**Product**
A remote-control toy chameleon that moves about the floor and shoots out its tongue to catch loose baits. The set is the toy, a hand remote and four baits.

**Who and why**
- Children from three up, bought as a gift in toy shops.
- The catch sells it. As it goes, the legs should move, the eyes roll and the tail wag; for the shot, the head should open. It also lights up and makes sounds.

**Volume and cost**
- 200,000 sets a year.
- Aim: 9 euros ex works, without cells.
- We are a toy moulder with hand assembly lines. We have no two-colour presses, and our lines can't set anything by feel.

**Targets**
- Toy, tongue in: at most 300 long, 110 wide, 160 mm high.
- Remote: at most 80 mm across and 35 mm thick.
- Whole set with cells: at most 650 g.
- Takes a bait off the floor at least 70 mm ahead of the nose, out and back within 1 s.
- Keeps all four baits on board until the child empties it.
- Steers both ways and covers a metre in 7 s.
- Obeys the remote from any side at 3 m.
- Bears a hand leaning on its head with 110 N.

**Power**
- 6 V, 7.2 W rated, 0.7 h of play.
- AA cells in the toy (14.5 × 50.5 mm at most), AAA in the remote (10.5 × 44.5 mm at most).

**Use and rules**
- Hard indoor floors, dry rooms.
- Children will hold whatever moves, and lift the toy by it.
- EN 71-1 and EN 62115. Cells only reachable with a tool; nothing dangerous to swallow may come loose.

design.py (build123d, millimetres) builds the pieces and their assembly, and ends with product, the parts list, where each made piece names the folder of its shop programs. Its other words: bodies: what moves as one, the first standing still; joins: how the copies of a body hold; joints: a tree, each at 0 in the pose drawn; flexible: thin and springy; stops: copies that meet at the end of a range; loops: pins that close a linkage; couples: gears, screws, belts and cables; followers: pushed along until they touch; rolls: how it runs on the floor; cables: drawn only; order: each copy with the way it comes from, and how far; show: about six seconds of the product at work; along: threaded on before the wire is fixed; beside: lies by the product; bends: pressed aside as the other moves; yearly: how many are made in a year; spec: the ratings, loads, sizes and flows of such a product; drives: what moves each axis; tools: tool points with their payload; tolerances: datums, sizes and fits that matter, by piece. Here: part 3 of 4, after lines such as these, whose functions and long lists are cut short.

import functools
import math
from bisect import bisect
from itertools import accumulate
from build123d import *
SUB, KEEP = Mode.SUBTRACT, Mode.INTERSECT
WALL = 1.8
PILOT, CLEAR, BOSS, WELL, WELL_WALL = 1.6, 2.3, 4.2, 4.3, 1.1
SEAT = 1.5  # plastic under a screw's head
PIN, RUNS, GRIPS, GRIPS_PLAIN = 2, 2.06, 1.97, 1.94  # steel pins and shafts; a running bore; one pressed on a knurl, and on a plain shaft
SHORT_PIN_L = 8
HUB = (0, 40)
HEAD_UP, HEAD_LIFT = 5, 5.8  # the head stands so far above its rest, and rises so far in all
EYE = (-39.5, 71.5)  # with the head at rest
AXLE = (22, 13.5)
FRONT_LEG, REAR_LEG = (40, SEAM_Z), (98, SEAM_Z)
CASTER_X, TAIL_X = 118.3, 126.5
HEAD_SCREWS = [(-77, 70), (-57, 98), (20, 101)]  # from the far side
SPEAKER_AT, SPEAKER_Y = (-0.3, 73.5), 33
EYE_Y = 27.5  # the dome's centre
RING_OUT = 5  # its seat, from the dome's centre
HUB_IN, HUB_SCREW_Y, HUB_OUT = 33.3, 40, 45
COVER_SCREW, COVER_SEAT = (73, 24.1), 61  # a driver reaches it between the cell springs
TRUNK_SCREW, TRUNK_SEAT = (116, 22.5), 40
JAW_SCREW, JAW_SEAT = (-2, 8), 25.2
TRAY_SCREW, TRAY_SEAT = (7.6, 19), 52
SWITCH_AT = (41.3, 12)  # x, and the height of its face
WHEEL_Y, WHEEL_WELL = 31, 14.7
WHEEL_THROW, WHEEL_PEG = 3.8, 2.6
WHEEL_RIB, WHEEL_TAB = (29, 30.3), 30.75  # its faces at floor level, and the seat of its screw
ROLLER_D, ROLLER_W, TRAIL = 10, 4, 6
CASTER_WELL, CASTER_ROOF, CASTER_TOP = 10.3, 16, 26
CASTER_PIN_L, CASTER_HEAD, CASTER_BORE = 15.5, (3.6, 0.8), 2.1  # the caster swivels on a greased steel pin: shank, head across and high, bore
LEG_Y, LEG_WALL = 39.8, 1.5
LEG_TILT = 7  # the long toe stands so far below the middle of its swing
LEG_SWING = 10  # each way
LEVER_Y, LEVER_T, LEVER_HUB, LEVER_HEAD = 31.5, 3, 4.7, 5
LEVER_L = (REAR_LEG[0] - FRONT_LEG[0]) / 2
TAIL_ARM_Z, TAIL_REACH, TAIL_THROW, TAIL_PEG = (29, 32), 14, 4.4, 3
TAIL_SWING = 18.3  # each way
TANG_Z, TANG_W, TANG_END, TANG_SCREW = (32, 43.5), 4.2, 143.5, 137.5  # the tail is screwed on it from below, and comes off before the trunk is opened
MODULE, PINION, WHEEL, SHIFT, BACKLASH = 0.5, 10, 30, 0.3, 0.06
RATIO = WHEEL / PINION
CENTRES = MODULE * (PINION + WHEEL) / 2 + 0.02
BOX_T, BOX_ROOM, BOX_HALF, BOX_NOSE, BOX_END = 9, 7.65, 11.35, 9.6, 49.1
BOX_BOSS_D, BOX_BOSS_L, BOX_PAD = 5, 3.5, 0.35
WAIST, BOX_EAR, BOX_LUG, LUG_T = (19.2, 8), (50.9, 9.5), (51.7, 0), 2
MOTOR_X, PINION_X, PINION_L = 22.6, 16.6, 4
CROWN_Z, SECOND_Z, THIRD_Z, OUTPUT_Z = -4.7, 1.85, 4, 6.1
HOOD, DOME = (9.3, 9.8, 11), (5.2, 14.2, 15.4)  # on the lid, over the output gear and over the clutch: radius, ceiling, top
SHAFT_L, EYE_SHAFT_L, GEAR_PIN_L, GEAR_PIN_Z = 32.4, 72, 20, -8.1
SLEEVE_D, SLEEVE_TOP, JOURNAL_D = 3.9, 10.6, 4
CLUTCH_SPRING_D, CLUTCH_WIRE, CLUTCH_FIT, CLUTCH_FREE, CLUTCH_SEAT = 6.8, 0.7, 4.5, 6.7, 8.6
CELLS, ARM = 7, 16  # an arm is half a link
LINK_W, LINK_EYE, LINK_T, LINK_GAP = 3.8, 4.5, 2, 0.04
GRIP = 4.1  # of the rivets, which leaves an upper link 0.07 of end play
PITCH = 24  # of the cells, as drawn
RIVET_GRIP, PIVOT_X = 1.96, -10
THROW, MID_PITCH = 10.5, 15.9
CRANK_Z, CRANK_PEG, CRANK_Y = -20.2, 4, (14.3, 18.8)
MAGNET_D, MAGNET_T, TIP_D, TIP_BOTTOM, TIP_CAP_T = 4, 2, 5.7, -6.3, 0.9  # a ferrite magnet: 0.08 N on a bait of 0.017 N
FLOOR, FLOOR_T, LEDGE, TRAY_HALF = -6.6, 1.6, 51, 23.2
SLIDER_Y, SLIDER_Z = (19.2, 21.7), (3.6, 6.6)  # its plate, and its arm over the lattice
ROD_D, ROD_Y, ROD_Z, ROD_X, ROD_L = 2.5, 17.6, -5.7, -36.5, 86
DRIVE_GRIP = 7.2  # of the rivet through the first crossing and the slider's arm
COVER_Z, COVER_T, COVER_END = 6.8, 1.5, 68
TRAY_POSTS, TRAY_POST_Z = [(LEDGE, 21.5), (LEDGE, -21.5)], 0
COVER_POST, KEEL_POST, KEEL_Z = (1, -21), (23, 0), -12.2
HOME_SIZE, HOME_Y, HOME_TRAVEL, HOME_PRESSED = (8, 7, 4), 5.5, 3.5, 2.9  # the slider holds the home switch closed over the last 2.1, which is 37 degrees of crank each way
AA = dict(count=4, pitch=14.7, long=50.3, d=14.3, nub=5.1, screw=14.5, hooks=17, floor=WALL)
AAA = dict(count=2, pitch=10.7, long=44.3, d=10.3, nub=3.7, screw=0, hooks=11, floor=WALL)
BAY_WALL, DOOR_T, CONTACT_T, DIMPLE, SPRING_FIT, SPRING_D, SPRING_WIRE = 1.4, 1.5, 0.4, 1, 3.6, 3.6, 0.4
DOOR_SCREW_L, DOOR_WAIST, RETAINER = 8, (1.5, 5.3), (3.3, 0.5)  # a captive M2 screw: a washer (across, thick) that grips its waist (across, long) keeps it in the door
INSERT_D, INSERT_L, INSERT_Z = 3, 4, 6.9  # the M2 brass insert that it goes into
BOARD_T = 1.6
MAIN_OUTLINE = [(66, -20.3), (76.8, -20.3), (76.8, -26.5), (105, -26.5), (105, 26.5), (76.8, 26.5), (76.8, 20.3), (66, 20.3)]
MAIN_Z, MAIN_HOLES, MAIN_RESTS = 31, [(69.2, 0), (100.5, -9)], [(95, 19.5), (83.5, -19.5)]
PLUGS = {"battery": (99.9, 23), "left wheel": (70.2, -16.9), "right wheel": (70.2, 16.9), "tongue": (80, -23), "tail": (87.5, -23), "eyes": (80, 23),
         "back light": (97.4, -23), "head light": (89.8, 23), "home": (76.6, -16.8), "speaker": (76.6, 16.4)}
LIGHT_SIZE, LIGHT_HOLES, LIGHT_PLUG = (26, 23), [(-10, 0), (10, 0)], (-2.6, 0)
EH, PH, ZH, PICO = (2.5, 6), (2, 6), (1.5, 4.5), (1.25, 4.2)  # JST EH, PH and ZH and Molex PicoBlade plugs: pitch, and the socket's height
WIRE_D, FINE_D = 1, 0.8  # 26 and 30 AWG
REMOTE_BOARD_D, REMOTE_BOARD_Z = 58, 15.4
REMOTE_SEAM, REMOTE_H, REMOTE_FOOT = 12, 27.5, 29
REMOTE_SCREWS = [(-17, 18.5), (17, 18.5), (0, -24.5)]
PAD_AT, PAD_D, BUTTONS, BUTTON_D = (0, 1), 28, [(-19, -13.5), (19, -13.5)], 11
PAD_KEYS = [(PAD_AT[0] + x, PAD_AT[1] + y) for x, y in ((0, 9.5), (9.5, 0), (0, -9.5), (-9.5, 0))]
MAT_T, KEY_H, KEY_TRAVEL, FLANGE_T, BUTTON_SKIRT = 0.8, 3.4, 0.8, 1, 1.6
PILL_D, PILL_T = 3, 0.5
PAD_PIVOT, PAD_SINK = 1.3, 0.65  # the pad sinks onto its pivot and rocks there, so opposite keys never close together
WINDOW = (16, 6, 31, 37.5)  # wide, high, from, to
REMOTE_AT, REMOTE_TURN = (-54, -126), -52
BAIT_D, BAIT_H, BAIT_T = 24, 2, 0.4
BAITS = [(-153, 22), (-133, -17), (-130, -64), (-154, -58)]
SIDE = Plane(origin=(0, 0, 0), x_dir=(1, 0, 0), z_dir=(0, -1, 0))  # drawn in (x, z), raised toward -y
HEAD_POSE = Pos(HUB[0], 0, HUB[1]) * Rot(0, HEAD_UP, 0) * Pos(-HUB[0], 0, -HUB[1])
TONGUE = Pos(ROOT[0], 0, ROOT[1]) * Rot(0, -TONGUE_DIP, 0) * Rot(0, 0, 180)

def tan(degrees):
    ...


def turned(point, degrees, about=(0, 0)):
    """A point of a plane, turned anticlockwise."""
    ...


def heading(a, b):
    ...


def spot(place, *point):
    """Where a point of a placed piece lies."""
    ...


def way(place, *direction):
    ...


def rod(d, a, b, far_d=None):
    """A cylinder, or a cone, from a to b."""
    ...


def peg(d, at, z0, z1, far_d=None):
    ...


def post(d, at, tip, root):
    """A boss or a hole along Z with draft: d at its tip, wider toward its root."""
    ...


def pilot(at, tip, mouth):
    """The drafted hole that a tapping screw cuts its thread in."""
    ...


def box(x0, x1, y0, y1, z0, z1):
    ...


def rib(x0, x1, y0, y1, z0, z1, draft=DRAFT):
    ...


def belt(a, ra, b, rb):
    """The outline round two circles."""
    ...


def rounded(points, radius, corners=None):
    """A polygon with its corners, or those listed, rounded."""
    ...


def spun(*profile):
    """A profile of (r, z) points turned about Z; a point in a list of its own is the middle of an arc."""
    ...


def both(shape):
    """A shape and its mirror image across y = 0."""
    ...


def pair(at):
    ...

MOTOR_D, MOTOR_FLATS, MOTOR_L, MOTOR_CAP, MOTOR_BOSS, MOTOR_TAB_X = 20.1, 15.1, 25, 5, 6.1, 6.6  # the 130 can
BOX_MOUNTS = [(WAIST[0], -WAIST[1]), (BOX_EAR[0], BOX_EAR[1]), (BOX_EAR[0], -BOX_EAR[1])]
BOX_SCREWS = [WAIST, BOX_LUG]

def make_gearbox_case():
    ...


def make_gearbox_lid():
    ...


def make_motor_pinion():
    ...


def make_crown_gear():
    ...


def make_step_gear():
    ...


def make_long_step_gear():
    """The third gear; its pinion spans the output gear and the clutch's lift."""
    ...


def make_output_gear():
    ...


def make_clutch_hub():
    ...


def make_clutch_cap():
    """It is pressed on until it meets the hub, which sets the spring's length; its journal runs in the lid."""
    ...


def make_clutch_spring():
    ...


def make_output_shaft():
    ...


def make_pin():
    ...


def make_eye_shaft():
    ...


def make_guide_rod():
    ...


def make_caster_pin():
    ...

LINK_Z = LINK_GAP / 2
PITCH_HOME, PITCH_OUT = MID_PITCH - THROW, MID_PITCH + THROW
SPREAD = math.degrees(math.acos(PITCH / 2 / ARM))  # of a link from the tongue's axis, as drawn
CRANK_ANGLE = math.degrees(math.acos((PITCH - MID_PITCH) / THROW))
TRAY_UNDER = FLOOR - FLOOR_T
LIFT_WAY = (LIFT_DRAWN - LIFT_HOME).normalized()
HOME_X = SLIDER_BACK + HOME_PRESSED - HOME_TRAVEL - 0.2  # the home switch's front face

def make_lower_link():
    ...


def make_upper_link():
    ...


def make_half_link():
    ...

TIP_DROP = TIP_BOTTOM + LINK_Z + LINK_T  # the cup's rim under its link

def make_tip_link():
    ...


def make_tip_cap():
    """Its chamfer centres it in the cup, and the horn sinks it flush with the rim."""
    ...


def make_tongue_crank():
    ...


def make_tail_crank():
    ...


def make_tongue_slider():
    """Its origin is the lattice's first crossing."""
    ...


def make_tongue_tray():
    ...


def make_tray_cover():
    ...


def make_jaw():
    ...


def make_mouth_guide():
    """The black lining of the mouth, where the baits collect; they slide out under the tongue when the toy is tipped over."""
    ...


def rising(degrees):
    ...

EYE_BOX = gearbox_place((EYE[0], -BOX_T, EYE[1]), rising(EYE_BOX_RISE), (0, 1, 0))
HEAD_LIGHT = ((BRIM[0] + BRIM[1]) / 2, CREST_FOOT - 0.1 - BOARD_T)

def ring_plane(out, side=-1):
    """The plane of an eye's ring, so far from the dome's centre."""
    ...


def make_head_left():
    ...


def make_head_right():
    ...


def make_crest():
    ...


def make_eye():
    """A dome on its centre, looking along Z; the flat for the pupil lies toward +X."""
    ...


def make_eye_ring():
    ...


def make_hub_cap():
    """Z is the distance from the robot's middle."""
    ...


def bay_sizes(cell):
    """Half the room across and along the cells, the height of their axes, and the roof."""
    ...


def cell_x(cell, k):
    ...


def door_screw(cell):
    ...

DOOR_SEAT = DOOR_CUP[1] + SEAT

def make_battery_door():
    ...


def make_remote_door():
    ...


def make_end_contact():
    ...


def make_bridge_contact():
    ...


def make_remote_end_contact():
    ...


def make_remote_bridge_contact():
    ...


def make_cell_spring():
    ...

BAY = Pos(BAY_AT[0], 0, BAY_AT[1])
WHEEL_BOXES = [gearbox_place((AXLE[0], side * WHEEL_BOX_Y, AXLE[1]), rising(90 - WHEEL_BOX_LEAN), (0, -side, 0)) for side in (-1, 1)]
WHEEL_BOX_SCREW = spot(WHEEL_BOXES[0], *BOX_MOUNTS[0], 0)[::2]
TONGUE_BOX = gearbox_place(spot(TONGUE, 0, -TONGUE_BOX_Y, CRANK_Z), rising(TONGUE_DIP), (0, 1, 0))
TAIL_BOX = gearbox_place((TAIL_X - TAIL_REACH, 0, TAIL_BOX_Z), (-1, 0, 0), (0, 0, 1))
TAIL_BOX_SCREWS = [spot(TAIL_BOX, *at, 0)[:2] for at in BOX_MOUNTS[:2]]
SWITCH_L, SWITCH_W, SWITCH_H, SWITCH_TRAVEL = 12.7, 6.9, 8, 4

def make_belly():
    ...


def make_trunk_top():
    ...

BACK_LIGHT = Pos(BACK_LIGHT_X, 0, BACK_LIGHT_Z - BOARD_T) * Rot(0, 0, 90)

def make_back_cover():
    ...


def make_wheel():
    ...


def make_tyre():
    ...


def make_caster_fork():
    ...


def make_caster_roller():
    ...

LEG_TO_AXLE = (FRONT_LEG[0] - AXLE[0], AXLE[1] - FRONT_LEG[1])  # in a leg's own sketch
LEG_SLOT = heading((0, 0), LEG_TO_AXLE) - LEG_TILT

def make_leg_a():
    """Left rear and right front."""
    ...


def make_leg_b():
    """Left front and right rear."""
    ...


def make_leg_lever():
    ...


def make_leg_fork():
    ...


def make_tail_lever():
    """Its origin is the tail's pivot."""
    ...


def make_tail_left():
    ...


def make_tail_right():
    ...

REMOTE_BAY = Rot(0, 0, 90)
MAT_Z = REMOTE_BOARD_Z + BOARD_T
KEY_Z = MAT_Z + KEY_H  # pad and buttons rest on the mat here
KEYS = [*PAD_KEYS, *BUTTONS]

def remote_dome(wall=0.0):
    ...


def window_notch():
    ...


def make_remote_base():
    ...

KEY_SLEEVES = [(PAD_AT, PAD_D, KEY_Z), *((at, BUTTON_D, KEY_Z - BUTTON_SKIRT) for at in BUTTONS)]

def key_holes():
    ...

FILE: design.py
def make_remote_top():
    with BuildPart() as top:
        add(remote_dome())
        with BuildSketch(Plane.XY.offset(REMOTE_SEAM + 2), mode=Mode.PRIVATE) as line:  # the seam that runs in from the rim and round the pad
            with Locations(PAD_AT):
                Circle(PAD_D / 2 + 4.4)
                Circle(PAD_D / 2 + 3.6, mode=SUB)
            with Locations((0, -22.2)):
                Rectangle(80, 40, mode=SUB)
            for side in (-1, 1):
                add(belt((side * (PAD_D / 2 + 3.8), -2), 0.4, (side * 37, -11), 0.4))
        add(extrude(line.sketch, 20, mode=Mode.PRIVATE) - remote_dome(0.4), mode=SUB)
        inside = [*(post(d + 2.6, at, z + FLANGE_T, 30) for at, d, z in KEY_SLEEVES), *(post(BOSS, at, MAT_Z, 30) for at in REMOTE_SCREWS)]
        add(remote_dome(WALL).cut(*inside), mode=SUB)
        add([*key_holes(), *(pilot(at, MAT_Z + 5.5, MAT_Z - 1) for at in REMOTE_SCREWS), window_notch()], mode=SUB)
        add([Pos(*PAD_AT) * key for key in both(rib(-0.8, 0.8, PAD_D / 2 + 0.25, PAD_D / 2 + 1.25, KEY_Z + FLANGE_T + 0.1, KEY_Z - 0.7, 2))])  # keep the pad from turning
    return top.part


def key_cap(d, high, crown):
    """A hollow cap with a flange; a positive crown is domed, a negative one dished."""
    r = d / 2
    top = lambda wide, z: [(wide, z), [(wide / 2, z + crown * 0.75)], (1.8, z + crown * (1 - (1.8 / wide) ** 2)), (0, z + crown * (1 - (1.8 / wide) ** 2))]
    return spun((r - 1.2, 0), (r + 1.1, 0), (r + 1.1, FLANGE_T), (r, FLANGE_T), (r - 0.12, high - 0.8), [(r - 0.35, high - 0.25)], *top(r - 0.9, high), *top(r - 1.35, high - 1.4)[::-1])


def make_remote_button():
    with BuildPart() as button:
        add([Pos(0, 0, -BUTTON_SKIRT) * key_cap(BUTTON_D, 6.2 + BUTTON_SKIRT, 0.5), post(3, (0, 0), 0, 5.8)])
    return button.part


def make_remote_pad():
    centre = PAD_PIVOT + PAD_SINK - KEY_H
    with BuildPart() as rocker:
        add([key_cap(PAD_D, 8.6, -0.8), *(post(3, (x - PAD_AT[0], y - PAD_AT[1]), 0, 7.4) for x, y in PAD_KEYS)])
        add(post(2 * PAD_PIVOT, (0, 0), centre, 7))
        add(Pos(0, 0, centre) * spun((0, 0), (PAD_PIVOT, 0), [turned((PAD_PIVOT, 0), -45)], (0, -PAD_PIVOT)))
        add(both(box(-1, 1, PAD_D / 2 + 0.1, PAD_D, -1, FLANGE_T + 1)), mode=SUB)  # keyed to the top
    return rocker.part


def make_key_mat():
    with BuildPart() as mat:
        with BuildSketch():
            add([belt(PAD_AT, 14.6, at, 5.2) for at in BUTTONS])
            add([belt(PAD_AT, 6, at, BOSS - 0.4) for at in REMOTE_SCREWS[:2]])
            with Locations(REMOTE_SCREWS[:2]):  # it is located on two of the top's posts
                Circle(BOSS / 2 + 0.05, mode=SUB)
        extrude(amount=MAT_T)
        for at in KEYS:
            add(Pos(*at) * spun((0, 0), (3.9, 0), (3.9, MAT_T), (2.2, KEY_H - 1), (2.1, KEY_H), (0, KEY_H)))
            add(Pos(*at) * spun((0, -1), (3.2, -1), (3.2, MAT_T - 0.1), (1.7, KEY_H - 1.3), (1.6, KEY_TRAVEL + PILL_T), (0, KEY_TRAVEL + PILL_T)), mode=SUB)  # leaves the post for the carbon pill
        add(peg(3.2, PAD_AT, -1, 2), mode=SUB)
    return mat.part


def make_remote_window():
    """Drawn in (x, z) from its inner face, with Z outward."""
    wide, high, y0, y1 = WINDOW
    with BuildPart() as window:
        add(rib(-wide / 2 + 0.05, wide / 2 - 0.05, 0, high - 0.05, 0, y1 - y0))
        fillet(window.edges().group_by(Axis.Z)[-1], 0.9)
        add(box(-wide / 2 - 1.5, wide / 2 + 1.5, 0, 2.2, -0.6, 0.6))  # ears behind the shell
        add(rib(-wide / 2 + 1.25, wide / 2 - 1.25, 1.2, high - 1.25, -1, y1 - y0 - 1.2), mode=SUB)
    return window.part


def bait_form(less=0.0, low=0.0):
    r, top, edge = BAIT_D / 2 - less, BAIT_H - less, 1.6 - less
    return spun((0, low), (r, low), (r, top - edge), [turned((r, top - edge), 45, (r - edge, top - edge))], (r - edge, top), (0, top))


def make_bait():
    with BuildPart() as bait:
        add(bait_form())
        add(bait_form(BAIT_T, -1), mode=SUB)
    return bait.part


BOARD_HOLE, BOARD_R, POST_HOLE = 2.2, 1, 8.4


def board(outline, holes):
    with BuildPart() as bare:
        with BuildSketch():
            add(outline)
            for at, d in holes:
                with Locations(at):
                    Circle(d / 2, mode=SUB)
        extrude(amount=BOARD_T)
    return bare.part


def make_main_board():
    return board(rounded(MAIN_OUTLINE, BOARD_R), [*((at, BOARD_HOLE) for at in MAIN_HOLES), (TAIL_BOX_SCREWS[0], POST_HOLE)])


LIGHT_OUTLINE = [(u * LIGHT_SIZE[0] / 2, v * LIGHT_SIZE[1] / 2) for u, v in ((-1, -1), (1, -1), (1, 1), (-1, 1))]


def make_light_board():
    return board(rounded(LIGHT_OUTLINE, BOARD_R), [(at, BOARD_HOLE) for at in LIGHT_HOLES])


TAB_SLOT = (1, 4.1)
REMOTE_TABS = [spot(REMOTE_BAY, cell_x(AAA, k), bay_sizes(AAA)[1] - TAB_SLOT[0] / 2, 0)[:2] for k in (0, 1)]  # plus, minus; each tab lies on its slot's outer side


def make_remote_board():
    reach = (TAB_SLOT[1] - TAB_SLOT[0]) / 2
    slots = [belt((x, y - reach), TAB_SLOT[0] / 2, (x, y + reach), TAB_SLOT[0] / 2) for x, y in REMOTE_TABS]
    return board(Face(Wire.make_circle(REMOTE_BOARD_D / 2)) - slots, [(at, BOARD_HOLE) for at in REMOTE_SCREWS])


# ---------------------------------------------------------------- bought parts

def make_screw(length):
    """Pan head tapping screw, 2 mm, with a cross recess."""
    with BuildPart() as screw:
        add(spun((0, -length), (0.2, -length), (1, 1.6 - length), (1, 0), (1.9, 0), (1.9, 0.9), [(1.7, 1.35)], (1.3, 1.66), (0, 1.66)))
        add([rib(-1.1, 1.1, -0.25, 0.25, 1.7, 0.8, 10), rib(-0.25, 0.25, -1.1, 1.1, 1.7, 0.8, 10)], mode=SUB)
    return screw.part


def make_rivet(grip):
    with BuildPart() as rivet:
        add(spun((0, 1.2), [(1.05, 0.87)], (1.75, 0), (1, 0), (1, -grip), (1.75, -grip), [(1.05, -grip - 0.87)], (0, -grip - 1.2)))
    return rivet.part


def make_dowel(length):
    with BuildPart() as dowel:
        add(peg(PIN, (0, 0), 0, length))
        chamfer(dowel.edges().filter_by(GeomType.CIRCLE), 0.2)
    return dowel.part


def make_door_screw():
    """Captive pan head screw, M2, waisted under the head, with a cross recess."""
    (waist, long), end = DOOR_WAIST, -DOOR_SCREW_L
    with BuildPart() as screw:
        add(spun((0, end), (0.8, end), (1, end + 0.2), (1, -long), (waist / 2, -long), (waist / 2, 0), (1.9, 0), (1.9, 0.9), [(1.7, 1.35)], (1.3, 1.66), (0, 1.66)))
        add([rib(-1.1, 1.1, -0.25, 0.25, 1.7, 0.8, 10), rib(-0.25, 0.25, -1.1, 1.1, 1.7, 0.8, 10)], mode=SUB)
    return screw.part


def make_retainer():
    with BuildPart() as washer:
        add(peg(RETAINER[0], (0, 0), 0, RETAINER[1]))
        add(peg(DOOR_WAIST[0] - 0.05, (0, 0), 0, RETAINER[1]), mode=SUB)
    return washer.part


def make_insert():
    with BuildPart() as insert:
        add(spun((1, 0), (INSERT_D / 2, 0), (INSERT_D / 2, -INSERT_L), (1, -INSERT_L)))
    return insert.part


def make_magnet():
    with BuildPart() as magnet:
        add(peg(MAGNET_D, (0, 0), 0, MAGNET_T))
        chamfer(magnet.edges().filter_by(GeomType.CIRCLE), 0.15)
    return magnet.part


def make_key_pill():
    with BuildPart() as pill:
        add(peg(PILL_D, (0, 0), 0, PILL_T))
    return pill.part


def make_cell(cell):
    r, top = cell["d"] / 2, cell["long"] - 1.2
    with BuildPart() as can:
        add(spun((0, 0), (r - 0.4, 0), (r, 0.5), (r, top - 0.5), (r - 0.4, top), (cell["nub"] / 2, top), (cell["nub"] / 2, cell["long"]), (0, cell["long"])))
    return can.part


def make_motor():
    can = lambda d, z0, z1: peg(d, (0, 0), z0, z1) & box(-d, d, (MOTOR_D - d - MOTOR_FLATS) / 2, (MOTOR_FLATS + d - MOTOR_D) / 2, z0, z1)
    with BuildPart() as motor:
        add(can(MOTOR_D, MOTOR_CAP - MOTOR_L, 0))
        fillet(motor.faces().sort_by(Axis.Z)[-1].edges(), 0.9)
        add([can(MOTOR_D - 1, -MOTOR_L, MOTOR_CAP - MOTOR_L), peg(MOTOR_BOSS, (0, 0), -MOTOR_L - 1.5, 1.6)])
        add([box(x - 0.2, x + 0.2, -1, 1, -MOTOR_L - 3, -MOTOR_L) for x in (-MOTOR_TAB_X, MOTOR_TAB_X)])  # terminals
        add(peg(PIN + 0.04, (0, 0), -2.6, 2), mode=SUB)
    return motor.part


def make_motor_shaft():
    with BuildPart() as spindle:
        add(peg(PIN, (0, 0), -2.5, 9))
        chamfer(spindle.edges().group_by(Axis.Z)[-1], 0.2)
    return spindle.part


def make_switch_body():
    with BuildPart() as body:
        add([box(0.2 - SWITCH_L / 2, SWITCH_L / 2 - 0.2, 0.2 - SWITCH_W / 2, SWITCH_W / 2 - 0.2, 0, 1), box(-SWITCH_L / 2, SWITCH_L / 2, -SWITCH_W / 2, SWITCH_W / 2, 0.8, SWITCH_H)])
        add([box(x - 0.6, x + 0.6, -0.2, 0.2, -3.2, 0.5) for x in (-4.7, 0, 4.7)])
        add(box(-2.1 - SWITCH_TRAVEL / 2, 2.1 + SWITCH_TRAVEL / 2, -1.6, 1.6, SWITCH_H - 1, SWITCH_H + 1), mode=SUB)
    return body.part


def make_switch_lever():
    with BuildPart() as slider:
        add(box(-SWITCH_TRAVEL / 2 - 2, 2 - SWITCH_TRAVEL / 2, -1.5, 1.5, SWITCH_H - 0.95, SWITCH_H + 4))
    return slider.part


def make_home_switch():
    """X is the way that its plunger points, from its front face."""
    long, wide, high = HOME_SIZE
    with BuildPart() as body:
        add([box(-long, 0, -wide / 2, wide / 2, 0, high), *(box(-long - 3, -long, y - 0.2, y + 0.2, high / 2 - 0.7, high / 2 + 0.7) for y in (-2.2, 2.2))])
        add(rod(2.1, (1, 0, high / 2), (-HOME_TRAVEL - 3, 0, high / 2)), mode=SUB)
    return body.part


def make_home_plunger():
    with BuildPart() as plunger:
        add(rod(2, (-3, 0, HOME_SIZE[2] / 2), (HOME_TRAVEL + 0.2, 0, HOME_SIZE[2] / 2)))
        chamfer(plunger.edges().group_by(Axis.X)[-1], 0.3)
    return plunger.part


def make_speaker_basket():
    with BuildPart() as basket:
        add(spun((0, -2), (7.3, -2), (7.6, -0.5), (8.4, -0.5), (8.4, 0), (10, 0), (10, -1), (8.1, -1), (7.7, -2.5), (5, -2.5), (5, -3.6), (4.6, -4), (0, -4)))
        add([peg(1.6, turned((6.15, 0), 60 * k), -3, -1.5) for k in range(6)], mode=SUB)
        add(box(-1.9, 1.9, -7, -5.3, -3.1, -2.5))  # solder pads
    return basket.part


def make_speaker_cone():
    with BuildPart() as cone:
        add(spun((8.38, -0.5), (7.6, -0.5), (3.6, -1.4), [(1.8, -0.7)], (0, -0.5), (0, -0.25), [(1.8, -0.45)], (3.6, -1.15), (7.6, -0.25), (8.38, -0.25)))
    return cone.part


# ---------------------------------------------------------------- where the copies lie

SIDES = (-1, 1)  # left, right
OVER = Rot(180, 0, 0)
REMOTE = Pos(*REMOTE_AT, 0) * Rot(0, 0, REMOTE_TURN)
BAYS = [(BAY, AA), (REMOTE * REMOTE_BAY, AAA)]
BOXES = [*WHEEL_BOXES, TONGUE_BOX, HEAD_POSE * EYE_BOX, TAIL_BOX]
MOTOR = Location(Plane(origin=(MOTOR_X, 0, 0), x_dir=(0, 1, 0), z_dir=(-1, 0, 0)))  # in a gearbox
LIGHTS = [HEAD_POSE * Pos(HEAD_LIGHT[0], 0, HEAD_LIGHT[1]), BACK_LIGHT]
SPEAKER = HEAD_POSE * Location(Plane(origin=(SPEAKER_AT[0], SPEAKER_Y, SPEAKER_AT[1]), x_dir=(-1, 0, 0), z_dir=(0, 1, 0)))
HOME = TONGUE * Pos(HOME_X, HOME_Y, FLOOR)
HALF_TOOTH = Rot(0, 0, 180 / PINION)
SWITCH = Location(Plane(origin=(SWITCH_AT[0], 0, SWITCH_AT[1] + SWITCH_H), x_dir=(0, 1, 0), z_dir=(0, 0, -1)))


def flank(side, at, out):
    """A place at (x, z) on the left (-1) or right (1), with Y up and Z outward."""
    return Location(Plane(origin=(at[0], side * out, at[1]), x_dir=(-side, 0, 0), z_dir=(0, side, 0)))


def in_bay(cell, x, end, off=0.0):
    """A place on a bay's end wall, with Y toward the roof and Z along the cells."""
    _, along, axis, _ = bay_sizes(cell)
    return flank(-end, (x, axis), off - along)


def minus_end(k):
    return 1 if k % 2 else -1


def end_contacts(cell):
    return [in_bay(cell, cell_x(cell, k), 1) for k in (0, cell["count"] - 1)]


def bridges(cell):
    return [in_bay(cell, cell_x(cell, k + 0.5), minus_end(k)) for k in range(cell["count"] - 1)]


def cells(cell, off):
    return [in_bay(cell, cell_x(cell, k), minus_end(k), CONTACT_T + DIMPLE + off) for k in range(cell["count"])]


# The wheel's pin lies in the front leg's slot
LEG_REACH = math.hypot(*LEG_TO_AXLE)
PIN_IN_SLOT = LEG_REACH * math.cos(math.radians(LEG_TILT)) + math.sqrt(WHEEL_THROW**2 - (LEG_REACH * math.sin(math.radians(LEG_TILT))) ** 2)
WHEEL_PIN = turned((FRONT_LEG[0] + PIN_IN_SLOT, FRONT_LEG[1]), 180 - LEG_SLOT, FRONT_LEG)

WHEELS = [flank(side, AXLE, WHEEL_Y) * Rot(0, 0, 90 + side * (90 - heading(AXLE, WHEEL_PIN))) for side in SIDES]
LEVERS = [SIDE * Pos(0, 0, out) for out in (LEVER_Y, -LEVER_Y - LEVER_T)]
ROLLER = flank(-1, (CASTER_X + TRAIL, ROLLER_D / 2), 0)
TONGUE_CRANK = TONGUE * Location(Plane(origin=(0, CRANK_Y[0], CRANK_Z), x_dir=rising(CRANK_ANGLE), z_dir=(0, 1, 0)))
TAIL_CRANK = TAIL_BOX * Pos(0, 0, -BOX_T - BOX_BOSS_L - 0.3) * OVER

# The lattice: its crossings from root to tip, and the knees on both sides between them
CROSSINGS = [TONGUE * Pos(PIVOT_X + k * PITCH, 0) for k in range(CELLS + 1)]
KNEES = [[TONGUE * Pos(PIVOT_X + (k + 0.5) * PITCH, side * PITCH / 2 * tan(SPREAD)) for k in range(CELLS)] for side in (1, -1)]
LOWER, UPPER = Pos(0, 0, -LINK_Z - LINK_T) * Rot(0, 0, SPREAD), Pos(0, 0, LINK_Z) * Rot(0, 0, -SPREAD)
TIP = CROSSINGS[-1] * LOWER * Rot(0, 0, 180)

# Screws of 6, by what they hold
SCREWS = {
    "gearbox": [place * Pos(*at, LUG_T) for place in BOXES for at in BOX_SCREWS],
    "wheel box": [flank(side, WHEEL_BOX_SCREW, WHEEL_TAB) for side in SIDES],
    "tongue box": [TONGUE_BOX * Pos(*at, BOX_T + SEAT) for at in BOX_MOUNTS[::2]],
    "eye box": [BOXES[3] * Pos(*at, BOX_T + SEAT) for at in BOX_MOUNTS[1:]],
    "tail box": [TAIL_BOX * Pos(*at, -BOX_T - BOX_PAD - SEAT) * OVER for at in BOX_MOUNTS[:2]],
    "main board": [Pos(*at, MAIN_Z + BOARD_T) for at in MAIN_HOLES],
    "back light": [BACK_LIGHT * Pos(*at) * OVER for at in LIGHT_HOLES],
    "tray cover": [TONGUE * Pos(*COVER_POST, COVER_Z + COVER_T)],
    "jaw": [Pos(*at, JAW_SEAT + SEAT) for at in pair(JAW_SCREW)],
    "chin": [TONGUE * Pos(*KEEL_POST, KEEL_Z - SEAT) * OVER],
    "tray": [Pos(*TRAY_SCREW, TRAY_SEAT + SEAT)],
    "trunk": [Pos(*at, TRUNK_SEAT - SEAT) * OVER for at in pair(TRUNK_SCREW)],
    "tang": [Pos(TANG_SCREW, 0, TANG_Z[0] - 0.05 - SEAT) * OVER]}
DOOR_SCREWS, INSERTS = ([place * Pos(*door_screw(cell), z) * OVER for place, cell in BAYS] for z in (DOOR_SEAT - SEAT, INSERT_Z))
MEDIUM_SCREWS = [*(Pos(*at, COVER_SEAT - 2 * SEAT) * OVER for at in pair(COVER_SCREW)), *(REMOTE * Pos(*at, REMOTE_BOARD_Z - SEAT) * OVER for at in REMOTE_SCREWS),
                 *(HEAD_POSE * flank(1, at, 1 + SEAT) for at in HEAD_SCREWS)]
LONG_SCREWS = [*(flank(side, HUB, HUB_SCREW_Y) for side in SIDES), *(TONGUE * Pos(*at, TRAY_UNDER - SEAT) * OVER for at in TRAY_POSTS)]

if __name__ == "__main__":
    case, lid, pinion, crown, step_gear, output_gear, output_shaft = make_gearbox_case(), make_gearbox_lid(), make_motor_pinion(), make_crown_gear(), make_step_gear(), make_output_gear(), make_output_shaft()
    long_step_gear, clutch_hub, clutch_spring, clutch_cap = make_long_step_gear(), make_clutch_hub(), make_clutch_spring(), make_clutch_cap()
    motor, motor_shaft, gear_pin, door_bolt, insert, retainer = make_motor(), make_motor_shaft(), make_dowel(GEAR_PIN_L), make_door_screw(), make_insert(), make_retainer()
    screw, medium_screw, long_screw, rivet = make_screw(6), make_screw(8), make_screw(14), make_rivet(GRIP)
    eye, eye_ring, hub_cap, wheel, tyre, leg_a, leg_b, leg_lever, leg_fork = make_eye(), make_eye_ring(), make_hub_cap(), make_wheel(), make_tyre(), make_leg_a(), make_leg_b(), make_leg_lever(), make_leg_fork()
    lower_link, upper_link, half_link, light_board, button, pill, bait = make_lower_link(), make_upper_link(), make_half_link(), make_light_board(), make_remote_button(), make_key_pill(), make_bait()
    end_contact, bridge_contact, remote_end_contact, cell_spring, big_cell, small_cell = make_end_contact(), make_bridge_contact(), make_remote_end_contact(), make_cell_spring(), make_cell(AA), make_cell(AAA)
    assembly = Compound(children=[
        Location() * make_belly(),  # Belly-1
        Location() * make_trunk_top(),  # Trunk top-1
        Location() * make_back_cover(),  # Back cover-1
        TONGUE * make_jaw(),  # Jaw-1
        TONGUE * make_mouth_guide(),  # Mouth guide-1
        HEAD_POSE * make_head_left(),  # Left head shell-1
        HEAD_POSE * make_head_right(),  # Right head shell-1
        HEAD_POSE * make_crest(),  # Crest-1
        *[HEAD_POSE * flank(side, EYE, EYE_Y) * Rot(0, 0, 90 - side * 90) * eye for side in SIDES],  # Eye
        *[HEAD_POSE * Location(ring_plane(RING_OUT, side)) * eye_ring for side in SIDES],  # Eye ring
        *[flank(side, HUB, 0) * hub_cap for side in SIDES],  # Hub cap
        *[flank(side, at, LEG_Y) * leg_a for side, at in zip(SIDES, (REAR_LEG, FRONT_LEG))],  # Leg A
        *[flank(side, at, LEG_Y) * leg_b for side, at in zip(SIDES, (FRONT_LEG, REAR_LEG))],  # Leg B
        *[place * Pos(*FRONT_LEG) * Rot(0, 0, LEG_TILT) * leg_lever for place in LEVERS],  # Leg lever
        *[place * Pos(*REAR_LEG) * Rot(0, 0, 180 - LEG_TILT) * leg_fork for place in LEVERS],  # Leg fork
        *[place * wheel for place in WHEELS],  # Wheel
        *[place * tyre for place in WHEELS],  # Tyre
        Pos(CASTER_X, 0, 0) * make_caster_fork(),  # Caster fork-1
        ROLLER * make_caster_roller(),  # Caster roller-1
        Location(SIDE) * make_tail_left(),  # Left tail shell-1
        Location(SIDE) * make_tail_right(),  # Right tail shell-1
        Pos(TAIL_X, 0, 0) * make_tail_lever(),  # Tail lever-1
        TAIL_CRANK * make_tail_crank(),  # Tail crank-1
        TONGUE * make_tongue_tray(),  # Tongue tray-1
        TONGUE * Pos(0, 0, COVER_Z) * make_tray_cover(),  # Tray cover-1
        CROSSINGS[1] * make_tongue_slider(),  # Tongue slider-1
        TONGUE_CRANK * make_tongue_crank(),  # Tongue crank-1
        *[place * LOWER * lower_link for place in CROSSINGS[1:-1]],  # Lower link
        *[place * UPPER * upper_link for place in CROSSINGS[1:-1]],  # Upper link
        *[place * half_link for place in (CROSSINGS[0] * LOWER, CROSSINGS[0] * UPPER, CROSSINGS[-1] * UPPER * Rot(0, 0, 180))],  # Half link
        TIP * make_tip_link(),  # Tip link-1
        TIP * Pos(0, 0, TIP_DROP) * make_tip_cap(),  # Tip cap-1
        TIP * Pos(0, 0, TIP_DROP + TIP_CAP_T) * make_magnet(),  # Magnet-1
        *[place * Pos(0, 0, GRIP / 2) * rivet for place in KNEES[0] + KNEES[1] + CROSSINGS[2:]],  # Rivet
        CROSSINGS[0] * Pos(0, 0, GRIP / 2) * make_rivet(GRIP + SEAT),  # Root rivet-1
        CROSSINGS[1] * Pos(0, 0, DRIVE_GRIP - GRIP / 2) * make_rivet(DRIVE_GRIP),  # Drive rivet-1
        TONGUE * Pos(ROD_X, ROD_Y, ROD_Z) * Rot(0, 90, 0) * make_guide_rod(),  # Guide rod-1
        ROLLER * Pos(0, 0, -SHORT_PIN_L / 2) * make_pin(),  # Pin-1
        Pos(CASTER_X, 0, CASTER_TOP + 0.2 - CASTER_PIN_L) * make_caster_pin(),  # Caster pin-1
        *[place * case for place in BOXES],  # Gearbox case
        *[place * lid for place in BOXES],  # Gearbox lid
        *[place * MOTOR * motor for place in BOXES],  # Motor
        *[place * MOTOR * motor_shaft for place in BOXES],  # Motor shaft
        *[place * MOTOR * Pos(0, 0, MOTOR_X - PINION_X - PINION_L) * Rot(0, 0, 90) * pinion for place in BOXES],  # Motor pinion
        *[place * Pos(CENTRES, 0, CROWN_Z) * HALF_TOOTH * crown for place in BOXES],  # Crown gear
        *[place * Pos(0, 0, SECOND_Z) * step_gear for place in BOXES],  # Step gear
        *[place * Pos(CENTRES, 0, THIRD_Z) * HALF_TOOTH * long_step_gear for place in BOXES],  # Long step gear
        *[place * Pos(0, 0, OUTPUT_Z) * output_gear for place in BOXES],  # Output gear
        *[place * Pos(0, 0, OUTPUT_Z) * clutch_hub for place in BOXES],  # Clutch hub
        *[place * Pos(0, 0, CLUTCH_SEAT) * clutch_spring for place in BOXES],  # Clutch spring
        *[place * Pos(0, 0, SLEEVE_TOP) * clutch_cap for place in BOXES],  # Clutch cap
        *[place * Pos(CENTRES, 0, GEAR_PIN_Z) * gear_pin for place in BOXES],  # Gear pin
        *[place * Pos(0, 0, DOME[2] - SHAFT_L) * output_shaft for place in (*BOXES[:3], TAIL_BOX * Pos(0, 0, 1.4))],  # Output shaft
        HEAD_POSE * flank(1, EYE, -EYE_SHAFT_L / 2) * make_eye_shaft(),  # Eye shaft-1
        Pos(0, 0, MAIN_Z) * make_main_board(),  # Main board-1
        *[place * light_board for place in LIGHTS],  # Light board
        SPEAKER * make_speaker_basket(),  # Speaker-1
        SPEAKER * make_speaker_cone(),  # Speaker cone-1
        SWITCH * make_switch_body(),  # Power switch-1
        SWITCH * make_switch_lever(),  # Switch lever-1
        HOME * make_home_switch(),  # Home switch-1
        HOME * make_home_plunger(),  # Home plunger-1
        BAY * make_battery_door(),  # Battery door-1
        *[BAY * place * end_contact for place in end_contacts(AA)],  # End contact
        *[BAY * place * bridge_contact for place in bridges(AA)],  # Bridge contact
        *[BAY * place * big_cell for place in cells(AA, SPRING_FIT)],  # AA cell
        *[bay * place * cell_spring for bay, cell in BAYS for place in cells(cell, 0)],  # Cell spring
        REMOTE * make_remote_base(),  # Remote base-1
        REMOTE * make_remote_top(),  # Remote top-1
        REMOTE * flank(1, (0, REMOTE_SEAM), WINDOW[2]) * make_remote_window(),  # Remote window-1
        REMOTE * Pos(*PAD_AT, KEY_Z) * make_remote_pad(),  # Remote pad-1
        *[REMOTE * Pos(*at, KEY_Z) * button for at in BUTTONS],  # Remote button
        REMOTE * Pos(0, 0, MAT_Z) * make_key_mat(),  # Key mat-1
        *[REMOTE * Pos(*at, MAT_Z + KEY_TRAVEL) * pill for at in KEYS],  # Key pill
        REMOTE * Pos(0, 0, REMOTE_BOARD_Z) * make_remote_board(),  # Remote board-1
        REMOTE * REMOTE_BAY * make_remote_door(),  # Remote door-1
        *[REMOTE * REMOTE_BAY * place * remote_end_contact for place in end_contacts(AAA)],  # Remote end contact
        REMOTE * REMOTE_BAY * bridges(AAA)[0] * make_remote_bridge_contact(),  # Remote bridge contact-1
        *[REMOTE * REMOTE_BAY * place * small_cell for place in cells(AAA, SPRING_FIT)],  # AAA cell
        *[Pos(*at, 0) * bait for at in BAITS],  # Bait
        *[place * screw for places in SCREWS.values() for place in places],  # Screw
        *[place * medium_screw for place in MEDIUM_SCREWS],  # Medium screw
        *[place * long_screw for place in LONG_SCREWS],  # Long screw
        *[place * door_bolt for place in DOOR_SCREWS],  # Door screw
        *[place * insert for place in INSERTS],  # Insert
        *[place * retainer for place in INSERTS],  # Retainer
    ])


# ---------------------------------------------------------------- the product

WHITE, BLACK, YELLOW, NATURAL, ICE = "#f3f3f1 plastic", "#1b1b1d plastic", "#dcdf22 plastic", "#e9e6dc plastic", "#b5e6f2 plastic"
ABS, POM = "ABS", "acetal (POM)"
X, Y, Z = (1, 0, 0), (0, 1, 0), (0, 0, 1)
BOX_NAMES = ["left wheel", "right wheel", "tongue", "eyes", "tail"]
OUTPUTS = ["left wheel", "right wheel", "tongue crank", "eyes", "tail crank"]
SHAFTS = ["Output shaft-1", "Output shaft-2", "Output shaft-3", "Eye shaft-1", "Output shaft-4"]
HANDS = ["left", "right"]
FRONT_LEGS, REAR_LEGS = ["Leg B-1", "Leg A-2"], ["Leg A-1", "Leg B-2"]
LOWER_LINKS = ["Half link-1", *(f"Lower link-{k}" for k in range(1, CELLS)), "Tip link-1"]
UPPER_LINKS = ["Half link-2", *(f"Upper link-{k}" for k in range(1, CELLS)), "Half link-3"]
TONGUE_UP, TONGUE_OUT = way(TONGUE, *Z), way(TONGUE, *X)


def made(material, finish, *names, **more):
    return {name: {"folder": name.lower().replace(" ", "_"), "material": material, "finish": finish, **more} for name in names}


def copies(name, first, last):
    return [f"{name}-{k}" for k in range(first, last + 1)]


def screws(job):
    first = sum(len(places) for places in list(SCREWS.values())[:list(SCREWS).index(job)])
    return copies("Screw", first + 1, first + len(SCREWS[job]))


def across(at, y=0.0):
    return at[0], y, at[1]


def back(direction):
    return tuple(-v for v in direction)


def hinge(name, on, at, axis, **more):
    return {"name": name, "type": "hinge", "on": on, "moves": name, "at": at, "axis": axis, **more}


def put(names, direction, travel=20):
    return {"put": [names] if isinstance(names, str) else names, "from": direction, "travel": travel}


def put_by(names, place, *moves):
    return {"put": [names] if isinstance(names, str) else names, "path": [way(place, *move) for move in moves]}


def drive_in(job, which=slice(None)):
    return [put(name, way(place, *Z), 10) for name, place in list(zip(screws(job), SCREWS[job]))[which]]


def train(k):
    """The bodies of a gearbox's train from the output back to the motor: name, a point on its axis, the axis, and the copy of its gear."""
    name, place, n = BOX_NAMES[k], BOXES[k], k + 1
    return [(OUTPUTS[k], spot(place, 0, 0, OUTPUT_Z), way(place, *Z), f"Output gear-{n}"),
            (f"{name} third gear", spot(place, CENTRES, 0, THIRD_Z), way(place, *Z), f"Long step gear-{n}"),
            (f"{name} second gear", spot(place, 0, 0, SECOND_Z), way(place, *Z), f"Step gear-{n}"),
            (f"{name} crown gear", spot(place, CENTRES, 0, CROWN_Z), way(place, *Z), f"Crown gear-{n}"),
            (f"{name} rotor", spot(place, MOTOR_X, 0, 0), way(place, *X), f"Motor pinion-{n}")]


def gearbox_group(k, *more):
    n, up = k + 1, way(BOXES[k], *Z)
    return [{"group": f"{BOX_NAMES[k]} motor", "steps": [{"put": [f"Motor-{n}", f"Motor shaft-{n}"]}, put(f"Motor pinion-{n}", back(way(BOXES[k], *X)), 10)]},
            {"group": f"{BOX_NAMES[k]} gearbox", "steps": [
                {"put": [f"Gearbox case-{n}"]}, put(f"Gear pin-{n}", up), put(f"Crown gear-{n}", up), put(SHAFTS[k], up, 40), put(f"Step gear-{n}", up, 50), put(f"@{BOX_NAMES[k]} motor", up),
                put(f"Long step gear-{n}", up), *(put(f"{name}-{n}", up, 50) for name in ("Clutch hub", "Output gear", "Clutch spring", "Clutch cap", "Gearbox lid")),
                *drive_in("gearbox", slice(2 * k, 2 * k + 2)), *more]}]


def door_step(name, bay, cell):
    hooks = -bay_sizes(cell)[0] - BAY_WALL - 4
    return {"put": [name], "turn": {"at": spot(bay, hooks, 0, cell["floor"]), "axis": way(bay, *Y), "angle": 10}, "path": [way(bay, 2, 0, -0.4), way(bay, 0, 0, -15)]}


def run(*stations, place=Location(), body="trunk"):
    """Stations of wires that lie side by side: each is their middle and the step from one wire to the next."""
    return [(body, Vector(spot(place, *at)), Vector(way(place, *step))) for at, step in stations]


def tabs(k, body="trunk"):
    return run(((MOTOR_X + MOTOR_L + 2.9, 0, 0), (0, 2 * MOTOR_TAB_X, 0)), place=BOXES[k], body=body)


def socket(name, kind, along=X, shift=0):
    """Straight down into a socket of the main board."""
    (x, y), (pitch, high) = PLUGS[name], kind
    return run(*(((x + shift * pitch, y, MAIN_Z + BOARD_T + high + up), tuple(Vector(along) * pitch)) for up in (5, 0)))


def loom(colours, stations, d=WIRE_D):
    cables = []
    for k, colour in enumerate(colours):
        points = [at + step * (k - (len(colours) - 1) / 2) for _, at, step in stations]
        legs = [(b - a).normalized() for a, b in zip(points, points[1:])]
        ways = [(u + v).normalized() for u, v in zip([legs[0], *legs], [*legs, legs[-1]])]
        cables.append({"d": d, "finish": f"{colour} plastic", "through": [[station[0], tuple(at), tuple(on)] for station, at, on in zip(stations, points, ways)]})
    return cables


PAIR, RIBBON = ("red", "black"), ("red", "black", "orange", "green", "blue", "white")
FLAT_X, FLAT_Y, NONE = (1.1, 0, 0), (0, 1.1, 0), (0, 0, 0)
PLUS_TAB, MINUS_TAB = (spot(BAY * place, 0, AA["pitch"] / 2 + 4, CONTACT_T / 2) for place in end_contacts(AA))
COMMON_PIN, ON_PIN = (spot(SWITCH, x, 0, -2.8) for x in (0, -4.7))
CABLES = [
    *loom(["red"], run(*((at, NONE) for at in (PLUS_TAB, (54, 24, 30.5), (50, 12, 31), (43.5, 3, 30), (41.3, 0, 26), COMMON_PIN)))),
    *loom(["red"], run(*((at, NONE) for at in (ON_PIN, (41.3, -4.7, 26), (46, -3, 32.5), (56, 12, 34), (63, 27, 38), (72, 31, 43), (92, 29, 49), (97.5, 24.5, 48)))) + socket("battery", EH, NONE, -0.5)),
    *loom(["black"], run(*((at, NONE) for at in (MINUS_TAB, (98.5, 28.5, 34), (100, 31.5, 43.5), (101, 27.3, 47.3)))) + socket("battery", EH, NONE, 0.5)),
    *(wire for k, side in enumerate(SIDES) for wire in loom(PAIR, tabs(k) + run(((54.5, 0, 0), (0, 12.6, 0)), place=BOXES[k])
      + run(((59, side * 19.5, 62), (-side * 4, 0, side * 7.5)), ((67, side * 18, 56), (side * 1.4, 0, side * 2.4))) + socket(f"{HANDS[k]} wheel", PH, (side, 0, 0)))),
    *loom(PAIR, tabs(2) + run(((53.5, 0, 4), (0, 11, 0)), place=TONGUE_BOX)
          + run(((57.5, 3.5, 61), (0.6, 0, -6)), ((65, -3, 64.5), (0, 0, -1.6)), ((75, -14.5, 63), (1, 0, -1)), ((79.5, -21.5, 55), FLAT_X)) + socket("tongue", PICO)),
    *loom(PAIR[::-1], tabs(4) + run(((61, 0, 54.5), (0, -12, 0)), ((64, 0, 60), (0, -8, 0)), ((74, -3, 60.3), (-1, -1.6, 0)), ((83.5, -13, 60), (-1.1, -0.7, 0)), ((87.5, -21.5, 54), (-1.1, 0, 0))) + socket("tail", PICO, back(X))),
    *loom(PAIR, tabs(3, "head") + run(((54.5, 1.2, 0), (-1, 12.4, 0)), ((57.5, 8.5, 2), (-2, 4.5, 0)), ((53.5, 14.5, 5.5), (-0.8, -1.2, 0.4)), ((46, 14.5, 11), (0, 0, 1.2)), place=BOXES[3], body="head")
          + run(((8.5, 3.4, 73), FLAT_Y), ((12.5, 3.4, 66.6), FLAT_Y), ((20, 3.4, 65), FLAT_Y), ((42, 4.5, 70), FLAT_Y), ((58, 7, 68), FLAT_Y), ((72, 13, 62), (-0.7, 0.9, 0)), ((79, 21, 55), (-1.1, 0, 0))) + socket("eyes", PICO, back(X))),
    *loom(RIBBON, run(((*LIGHT_PLUG, -ZH[1]), (ZH[0], 0, 0)), ((LIGHT_PLUG[0] - 0.2, 0.6, -7.5), (1.3, 0, 0)), ((-4, 5, -16), (0.9, 0, 0)), ((-1, 9, -27), (0.6, -0.7, 0)), place=LIGHTS[0], body="head")
          + run(*((at, (0, -0.9, 0)) for at in ((7.5, 8, 73), (12.5, 8, 66), (20, 8, 65), (42, 10, 70.5), (66, 11, 69))), ((82, 14.5, 65), (0.5, -0.8, 0)), ((89, 21.5, 54), (1, 0, 0))) + socket("head light", ZH), FINE_D),
    *loom(RIBBON, run(((*LIGHT_PLUG, -ZH[1]), (ZH[0], 0, 0)), place=LIGHTS[1])
          + run(((71, -2.6, 68), (0, 1.4, 0)), ((77, -2, 65.5), (0, 1, 0.3)), *((at, (0, 0, 0.9)) for at in ((92, 4, 66), (103, 7, 66.5), (108, 0, 67.5), (103, -6, 68), (91, -6, 69), (85, -12, 68))),  # a loop, to plug it in with the cover off
                ((91, -18, 64), (0.5, 0.3, 0.7)), ((97.4, -22, 52), (1.1, 0, 0))) + socket("back light", ZH), FINE_D),
    *loom(PAIR, run(((0, -6.2, -3.1), (2.4, 0, 0)), ((0, -6.2, -6.5), (1.4, 0, 0)), place=SPEAKER, body="head")
          + run(((6, 19, 70), (-0.8, -0.6, 0)), *((at, (0, -1, 0)) for at in ((10, 13.5, 68), (13, 12.8, 64.5), (20, 12.8, 64.2), (42, 15.5, 69.5), (62, 15.5, 68), (74, 16, 56)))) + socket("speaker", ZH, back(Y)), FINE_D),
    *loom(PAIR, run(((-HOME_SIZE[0] - 2.9, 0, HOME_SIZE[2] / 2), (0, 4.4, 0)), ((-HOME_SIZE[0] - 8, 0, HOME_SIZE[2] / 2), (0, 2.4, 0)), place=HOME)
          + run(((56, -8, 71), (0, -1, 0)), ((65, -12, 67), (0, -1, 0)), ((74, -16, 56), (0, -1, 0))) + socket("home", ZH, (0, -2, 0)), FINE_D)]

TRAINS = [train(k) for k in range(len(BOXES))]
SHAFT_LOADS = [["Wheel-1", "Tyre-1"], ["Wheel-2", "Tyre-2"], ["Tongue crank-1"], ["Eye-1", "Eye-2"], ["Tail crank-1"]]
MOTOR_NAME, SWITCH_NAME, SPEAKER_NAME = "small brushed DC motor 130, 6 V, 12500 rpm, with a 100 nF suppressor capacitor in its end cap", "slide switch SPDT, 12.7 x 6.9, 4 mm travel, lever 4", "small loudspeaker 20 x 4, 32 ohm, 0.5 W"
HOME_NAME = "detector push switch 8 x 7 x 4, normally open, closes after 0.8 of its 3.5 mm, 0.35 N, 12 V 0.1 A"

product = {
    "name": "Robo Chameleon",
    "yearly": 200000,
    "pieces": {
        **made(ABS, WHITE, "Belly", "Trunk top", "Jaw", "Left head shell", "Right head shell", "Eye", "Hub cap", "Leg A", "Leg B", "Left tail shell", "Right tail shell", "Tail lever", "Leg lever", "Leg fork", "Battery door", "Remote base", "Remote top", "Remote door"),
        **made(ABS, BLACK, "Eye ring", "Mouth guide", "Tongue tray", "Tray cover", "Gearbox case", "Gearbox lid", "Remote pad", "Remote button"),
        **made("PC", ICE, "Crest", "Back cover", "Remote window"),
        **made(POM, YELLOW, "Lower link", "Upper link", "Half link", "Tip link", "Tip cap"),
        **made(POM, NATURAL, "Motor pinion", "Crown gear", "Step gear", "Long step gear", "Output gear", "Clutch hub", "Clutch cap", "Tongue slider", "Tongue crank", "Tail crank"),
        **made(POM, BLACK, "Wheel", "Caster fork", "Caster roller"),
        **made("TPE", "black rubber", "Tyre"),
        **made("silicone", "grey rubber", "Key mat"),
        **made("steel C45", "steel", "Output shaft", "Eye shaft", "Pin", "Caster pin", "Guide rod"),
        **made("steel DC01", "nickel", "End contact", "Bridge contact", "Remote end contact", "Remote bridge contact"),
        **made("spring steel", "nickel", "Cell spring"),
        **made("spring steel", "steel", "Clutch spring"),
        **made("steel DC01", "white paint", "Bait"),
        **made("FR4", "green", "Main board", "Light board", "Remote board"),
        "Motor": {"bought": MOTOR_NAME, "material": "steel", "finish": "zinc steel", "grams": 16.6},
        "Motor shaft": {"bought": MOTOR_NAME, "material": "steel", "finish": "steel", "grams": 0.27},
        "Power switch": {"bought": SWITCH_NAME, "material": "steel", "finish": "zinc steel", "grams": 1.54},
        "Switch lever": {"bought": SWITCH_NAME, "material": "PA6", "finish": BLACK, "grams": 0.3},
        "Speaker": {"bought": SPEAKER_NAME, "material": "steel", "finish": "zinc steel", "grams": 2.4},
        "Speaker cone": {"bought": SPEAKER_NAME, "material": "PET", "finish": BLACK, "grams": 0.08, "flexible": True},
        "Home switch": {"bought": HOME_NAME, "material": "PBT-GF30", "finish": BLACK, "grams": 0.35},
        "Home plunger": {"bought": HOME_NAME, "material": POM, "finish": NATURAL, "grams": 0.03},
        "AA cell": {"bought": "CELL AA", "grams": 23}, "AAA cell": {"bought": "CELL AAA", "grams": 11.5},
        "Magnet": {"bought": "ferrite disc magnet 4 x 2, Y30, magnetised through its thickness", "material": "ferrite", "finish": BLACK, "grams": 0.12},  # its flux index of 25 kG2mm2 is safe if it is swallowed
        "Key pill": {"bought": "carbon pill 3 x 0.5, conductive silicone", "material": "silicone", "finish": "black rubber", "grams": 0.005},
        "Screw": {"bought": "TAPPING 2x6"}, "Medium screw": {"bought": "TAPPING 2x8"}, "Long screw": {"bought": "TAPPING 2x14"},
        "Door screw": {"bought": "captive screw M2x8, waisted, pan head, cross recess", "material": "steel", "finish": "zinc steel", "grams": 0.27,
                       "threads": [{"male": True, "d": 2, "pitch": 0.4, "from": [0, 0, -DOOR_WAIST[1]], "to": [0, 0, -DOOR_SCREW_L]}]},
        "Retainer": {"bought": "retaining washer for M2, nylon, 1.45 x 3.3 x 0.5", "material": "PA6", "finish": NATURAL, "grams": 0.004, "flexible": True},
        "Insert": {"bought": "INSERT M2x4"}, "Gear pin": {"bought": "ISO2338 2x20"},
        "Rivet": {"bought": "RIVET 2x4.1"}, "Root rivet": {"bought": "RIVET 2x5.6"}, "Drive rivet": {"bought": "RIVET 2x7.2"}},  # semi-tubular, and rolled over to a stop that leaves the upper links free
    "bodies": {
        "trunk": ["Belly-1"],
        "head": ["Left head shell-1", "Right head shell-1", "Crest-1", "Eye ring-1", "Eye ring-2", "Light board-1", "Speaker-1", "Speaker cone-1", "Gearbox case-4", "Gearbox lid-4", "Motor-4", "Gear pin-4",
                 *screws("gearbox")[6:8], *screws("eye box"), *copies("Medium screw", 6, 8)],
        **{name: [gear] for stages in TRAINS for name, _, _, gear in stages[1:4]},
        **{stages[4][0]: [stages[4][3], f"Motor shaft-{k + 1}"] for k, stages in enumerate(TRAINS)},
        **{stages[0][0]: [stages[0][3], SHAFTS[k], *SHAFT_LOADS[k], *(f"Clutch {part}-{k + 1}" for part in ("hub", "spring", "cap"))] for k, stages in enumerate(TRAINS)},
        **{f"{hand} front leg": [FRONT_LEGS[k], f"Leg lever-{k + 1}"] for k, hand in enumerate(HANDS)},
        **{f"{hand} rear leg": [REAR_LEGS[k], f"Leg fork-{k + 1}"] for k, hand in enumerate(HANDS)},
        "caster": ["Caster fork-1", "Pin-1", "Caster pin-1"],
        "roller": ["Caster roller-1"],
        "tail": ["Tail lever-1", "Left tail shell-1", "Right tail shell-1", *screws("tang")],
        "slider": ["Tongue slider-1"],
        **{f"lower link {k}": [LOWER_LINKS[k], *[f"Rivet-{k + 1}"] * (k < CELLS), *[f"Rivet-{CELLS + k}"] * (k > 0), *[f"Rivet-{2 * CELLS + k - 1}"] * (k > 1), *["Drive rivet-1"] * (k == 1), *["Tip cap-1", "Magnet-1"] * (k == CELLS)] for k in range(CELLS + 1)},
        **{f"upper link {k}": [UPPER_LINKS[k]] for k in range(CELLS + 1)},
        "switch": ["Switch lever-1"], "home switch": ["Home plunger-1"], "feed key": ["Remote button-1"], "colour key": ["Remote button-2"], "pad": ["Remote pad-1"]},
    "joins": [
        *([f"Motor pinion-{n}", f"Motor shaft-{n}", "press"] for n in range(1, 6)),
        *([SHAFTS[k], hub, "press"] for k in range(5) for hub in (f"Clutch hub-{k + 1}", f"Clutch cap-{k + 1}", *SHAFT_LOADS[k]) if "Tyre" not in hub),
        *([f"Tyre-{n}", f"Wheel-{n}", "press"] for n in (1, 2)),  # the tyres are stretched on
        *([leg, f"{arm}-{k + 1}", "glue"] for arm, legs in (("Leg lever", FRONT_LEGS), ("Leg fork", REAR_LEGS)) for k, leg in enumerate(legs)),
        ["Tip cap-1", "Tip link-1", "weld"],  # by ultrasound, in a shear joint, so that no child gets at the magnet
        ["Guide rod-1", "Tongue tray-1", "press"], ["Pin-1", "Caster fork-1", "press"], ["Caster pin-1", "Caster fork-1", "press"], ["Insert-1", "Belly-1", "press"], ["Insert-2", "Remote base-1", "press"],
        *([f"Retainer-{n}", f"Door screw-{n}", "press"] for n in (1, 2)),
        ["Left tail shell-1", "Right tail shell-1", "glue"], *([f"Remote end contact-{n}", "Remote board-1", "solder"] for n in (1, 2)),
        ["Eye ring-1", "Left head shell-1", "glue"], ["Eye ring-2", "Right head shell-1", "glue"], ["Speaker-1", "Right head shell-1", "glue"], ["Home switch-1", "Tongue tray-1", "glue"], ["Power switch-1", "Belly-1", "glue"],
        ["Remote window-1", "Remote top-1", "glue"], ["Remote bridge contact-1", "Remote base-1", "glue"],
        *([plate, "Belly-1", "glue"] for plate in copies("End contact", 1, 2) + copies("Bridge contact", 1, 3)),
        *([pill, "Key mat-1", "glue"] for pill in copies("Key pill", 1, len(KEYS))),  # they are laid in the mat's mould and cured in
        *([f"Cell spring-{k + 1}", plate, "solder"] for k, plate in enumerate([*copies("Bridge contact", 1, 3), "End contact-2", "Remote bridge contact-1", "Remote end contact-2"]))],
    "joints": [
        hinge("head", "trunk", across(HUB), Y, range=[-HEAD_UP, HEAD_LIFT - HEAD_UP]),
        *(hinge(name, "head" if k == 3 else "trunk", at, axis) for k, stages in enumerate(TRAINS) for name, at, axis, _ in stages),
        *(hinge(f"{hand} {end} leg", "trunk", across(at, side * LEG_Y), Y, range=[middle - LEG_SWING, middle + LEG_SWING])
          for hand, side in zip(HANDS, SIDES) for end, at, middle in (("front", FRONT_LEG, LEG_TILT), ("rear", REAR_LEG, -LEG_TILT))),
        hinge("caster", "trunk", (CASTER_X, 0, CASTER_ROOF), Z),
        hinge("roller", "caster", tuple(ROLLER.position), Y),
        hinge("tail", "trunk", (TAIL_X, 0, TAIL_ARM_Z[1]), Z, range=[-TAIL_SWING, TAIL_SWING]),
        {"name": "slider", "type": "slide", "on": "trunk", "moves": "slider", "at": tuple(CROSSINGS[1].position), "axis": TONGUE_OUT, "range": [PITCH_HOME - PITCH, PITCH_OUT - PITCH]},
        # The links have no stops of their own: the slider swings each between 34 and 80 degrees from the tongue's axis
        *(hinge(f"{layer} link 0", "trunk", tuple(CROSSINGS[0].position), TONGUE_UP) for layer in ("lower", "upper")),
        *(hinge(f"{layer} link {k + 1}", f"{other} link {k}", tuple(knees[k].position), TONGUE_UP) for k in range(CELLS) for layer, other, knees in zip(("upper", "lower"), ("lower", "upper"), KNEES)),
        {"name": "switch", "type": "slide", "on": "trunk", "moves": "switch", "at": tuple(SWITCH.position), "axis": Y, "range": [0, SWITCH_TRAVEL]},
        {"name": "home switch", "type": "slide", "on": "trunk", "moves": "home switch", "at": spot(HOME, 0, 0, HOME_SIZE[2] / 2), "axis": TONGUE_OUT, "range": [-HOME_TRAVEL, 0]},
        *({"name": name, "type": "slide", "on": "trunk", "moves": name, "at": spot(REMOTE, *at, KEY_Z), "axis": Z, "range": [-KEY_TRAVEL, 0]} for name, at in zip(("feed key", "colour key"), BUTTONS)),
        {"name": "pad", "type": "slide", "on": "trunk", "moves": "pad", "at": spot(REMOTE, *PAD_AT, KEY_Z), "axis": Z, "range": [-PAD_SINK, 0]}],  # it sinks so far, then rocks toward one of its four keys
    "stops": [{"joint": "head", "at": -HEAD_UP, "between": ["Left head shell-1", "Jaw-1"]}],
    "followers": [{"joint": "home switch", "between": ["Home plunger-1", "Tongue slider-1"], "toward": 1}],
    "bends": [["Key mat-1", key] for key in ("Remote button-1", "Remote button-2", "Remote pad-1")],
    "loops": [
        {"between": ["lower link 1", "slider"], "at": tuple(CROSSINGS[1].position), "axis": TONGUE_UP},
        *({"between": [f"upper link {k}", f"lower link {k}"], "at": tuple(CROSSINGS[k].position), "axis": TONGUE_UP} for k in range(1, CELLS + 1)),
        {"between": ["slider", "tongue crank"], "type": "slot", "at": spot(TONGUE_CRANK, THROW, 0, sum(SLIDER_Y) / 2 - CRANK_Y[0]), "axis": Y, "along": TONGUE_UP},
        {"between": ["slider", "head"], "type": "slot", "at": spot(HEAD_POSE, *across(EYE, -sum(SLIDER_Y) / 2)), "axis": Y, "along": way(TONGUE, *LIFT_WAY)},
        *({"between": [f"{hand} front leg", f"{hand} wheel"], "type": "slot", "at": across(WHEEL_PIN, side * (LEG_Y + 2)), "axis": Y, "along": rising(-LEG_SLOT)} for hand, side in zip(HANDS, SIDES)),
        *({"between": [f"{hand} rear leg", f"{hand} front leg"], "type": "slot", "at": spot(place, *turned((FRONT_LEG[0] + LEVER_L, FRONT_LEG[1]), LEG_TILT, FRONT_LEG), LEVER_T / 2), "axis": Y, "along": rising(-LEG_TILT)}
          for hand, place in zip(HANDS, LEVERS)),
        {"between": ["tail", "tail crank"], "type": "slot", "at": (TAIL_X - TAIL_REACH - TAIL_THROW, 0, sum(TAIL_ARM_Z) / 2), "axis": Z, "along": X}],
    "couples": [{"follows": fast[0], "drive": slow[0], "ratio": RATIO if "rotor" in fast[0] else -RATIO, "between": [fast[3], slow[3]]} for stages in TRAINS for slow, fast in zip(stages, stages[1:])],
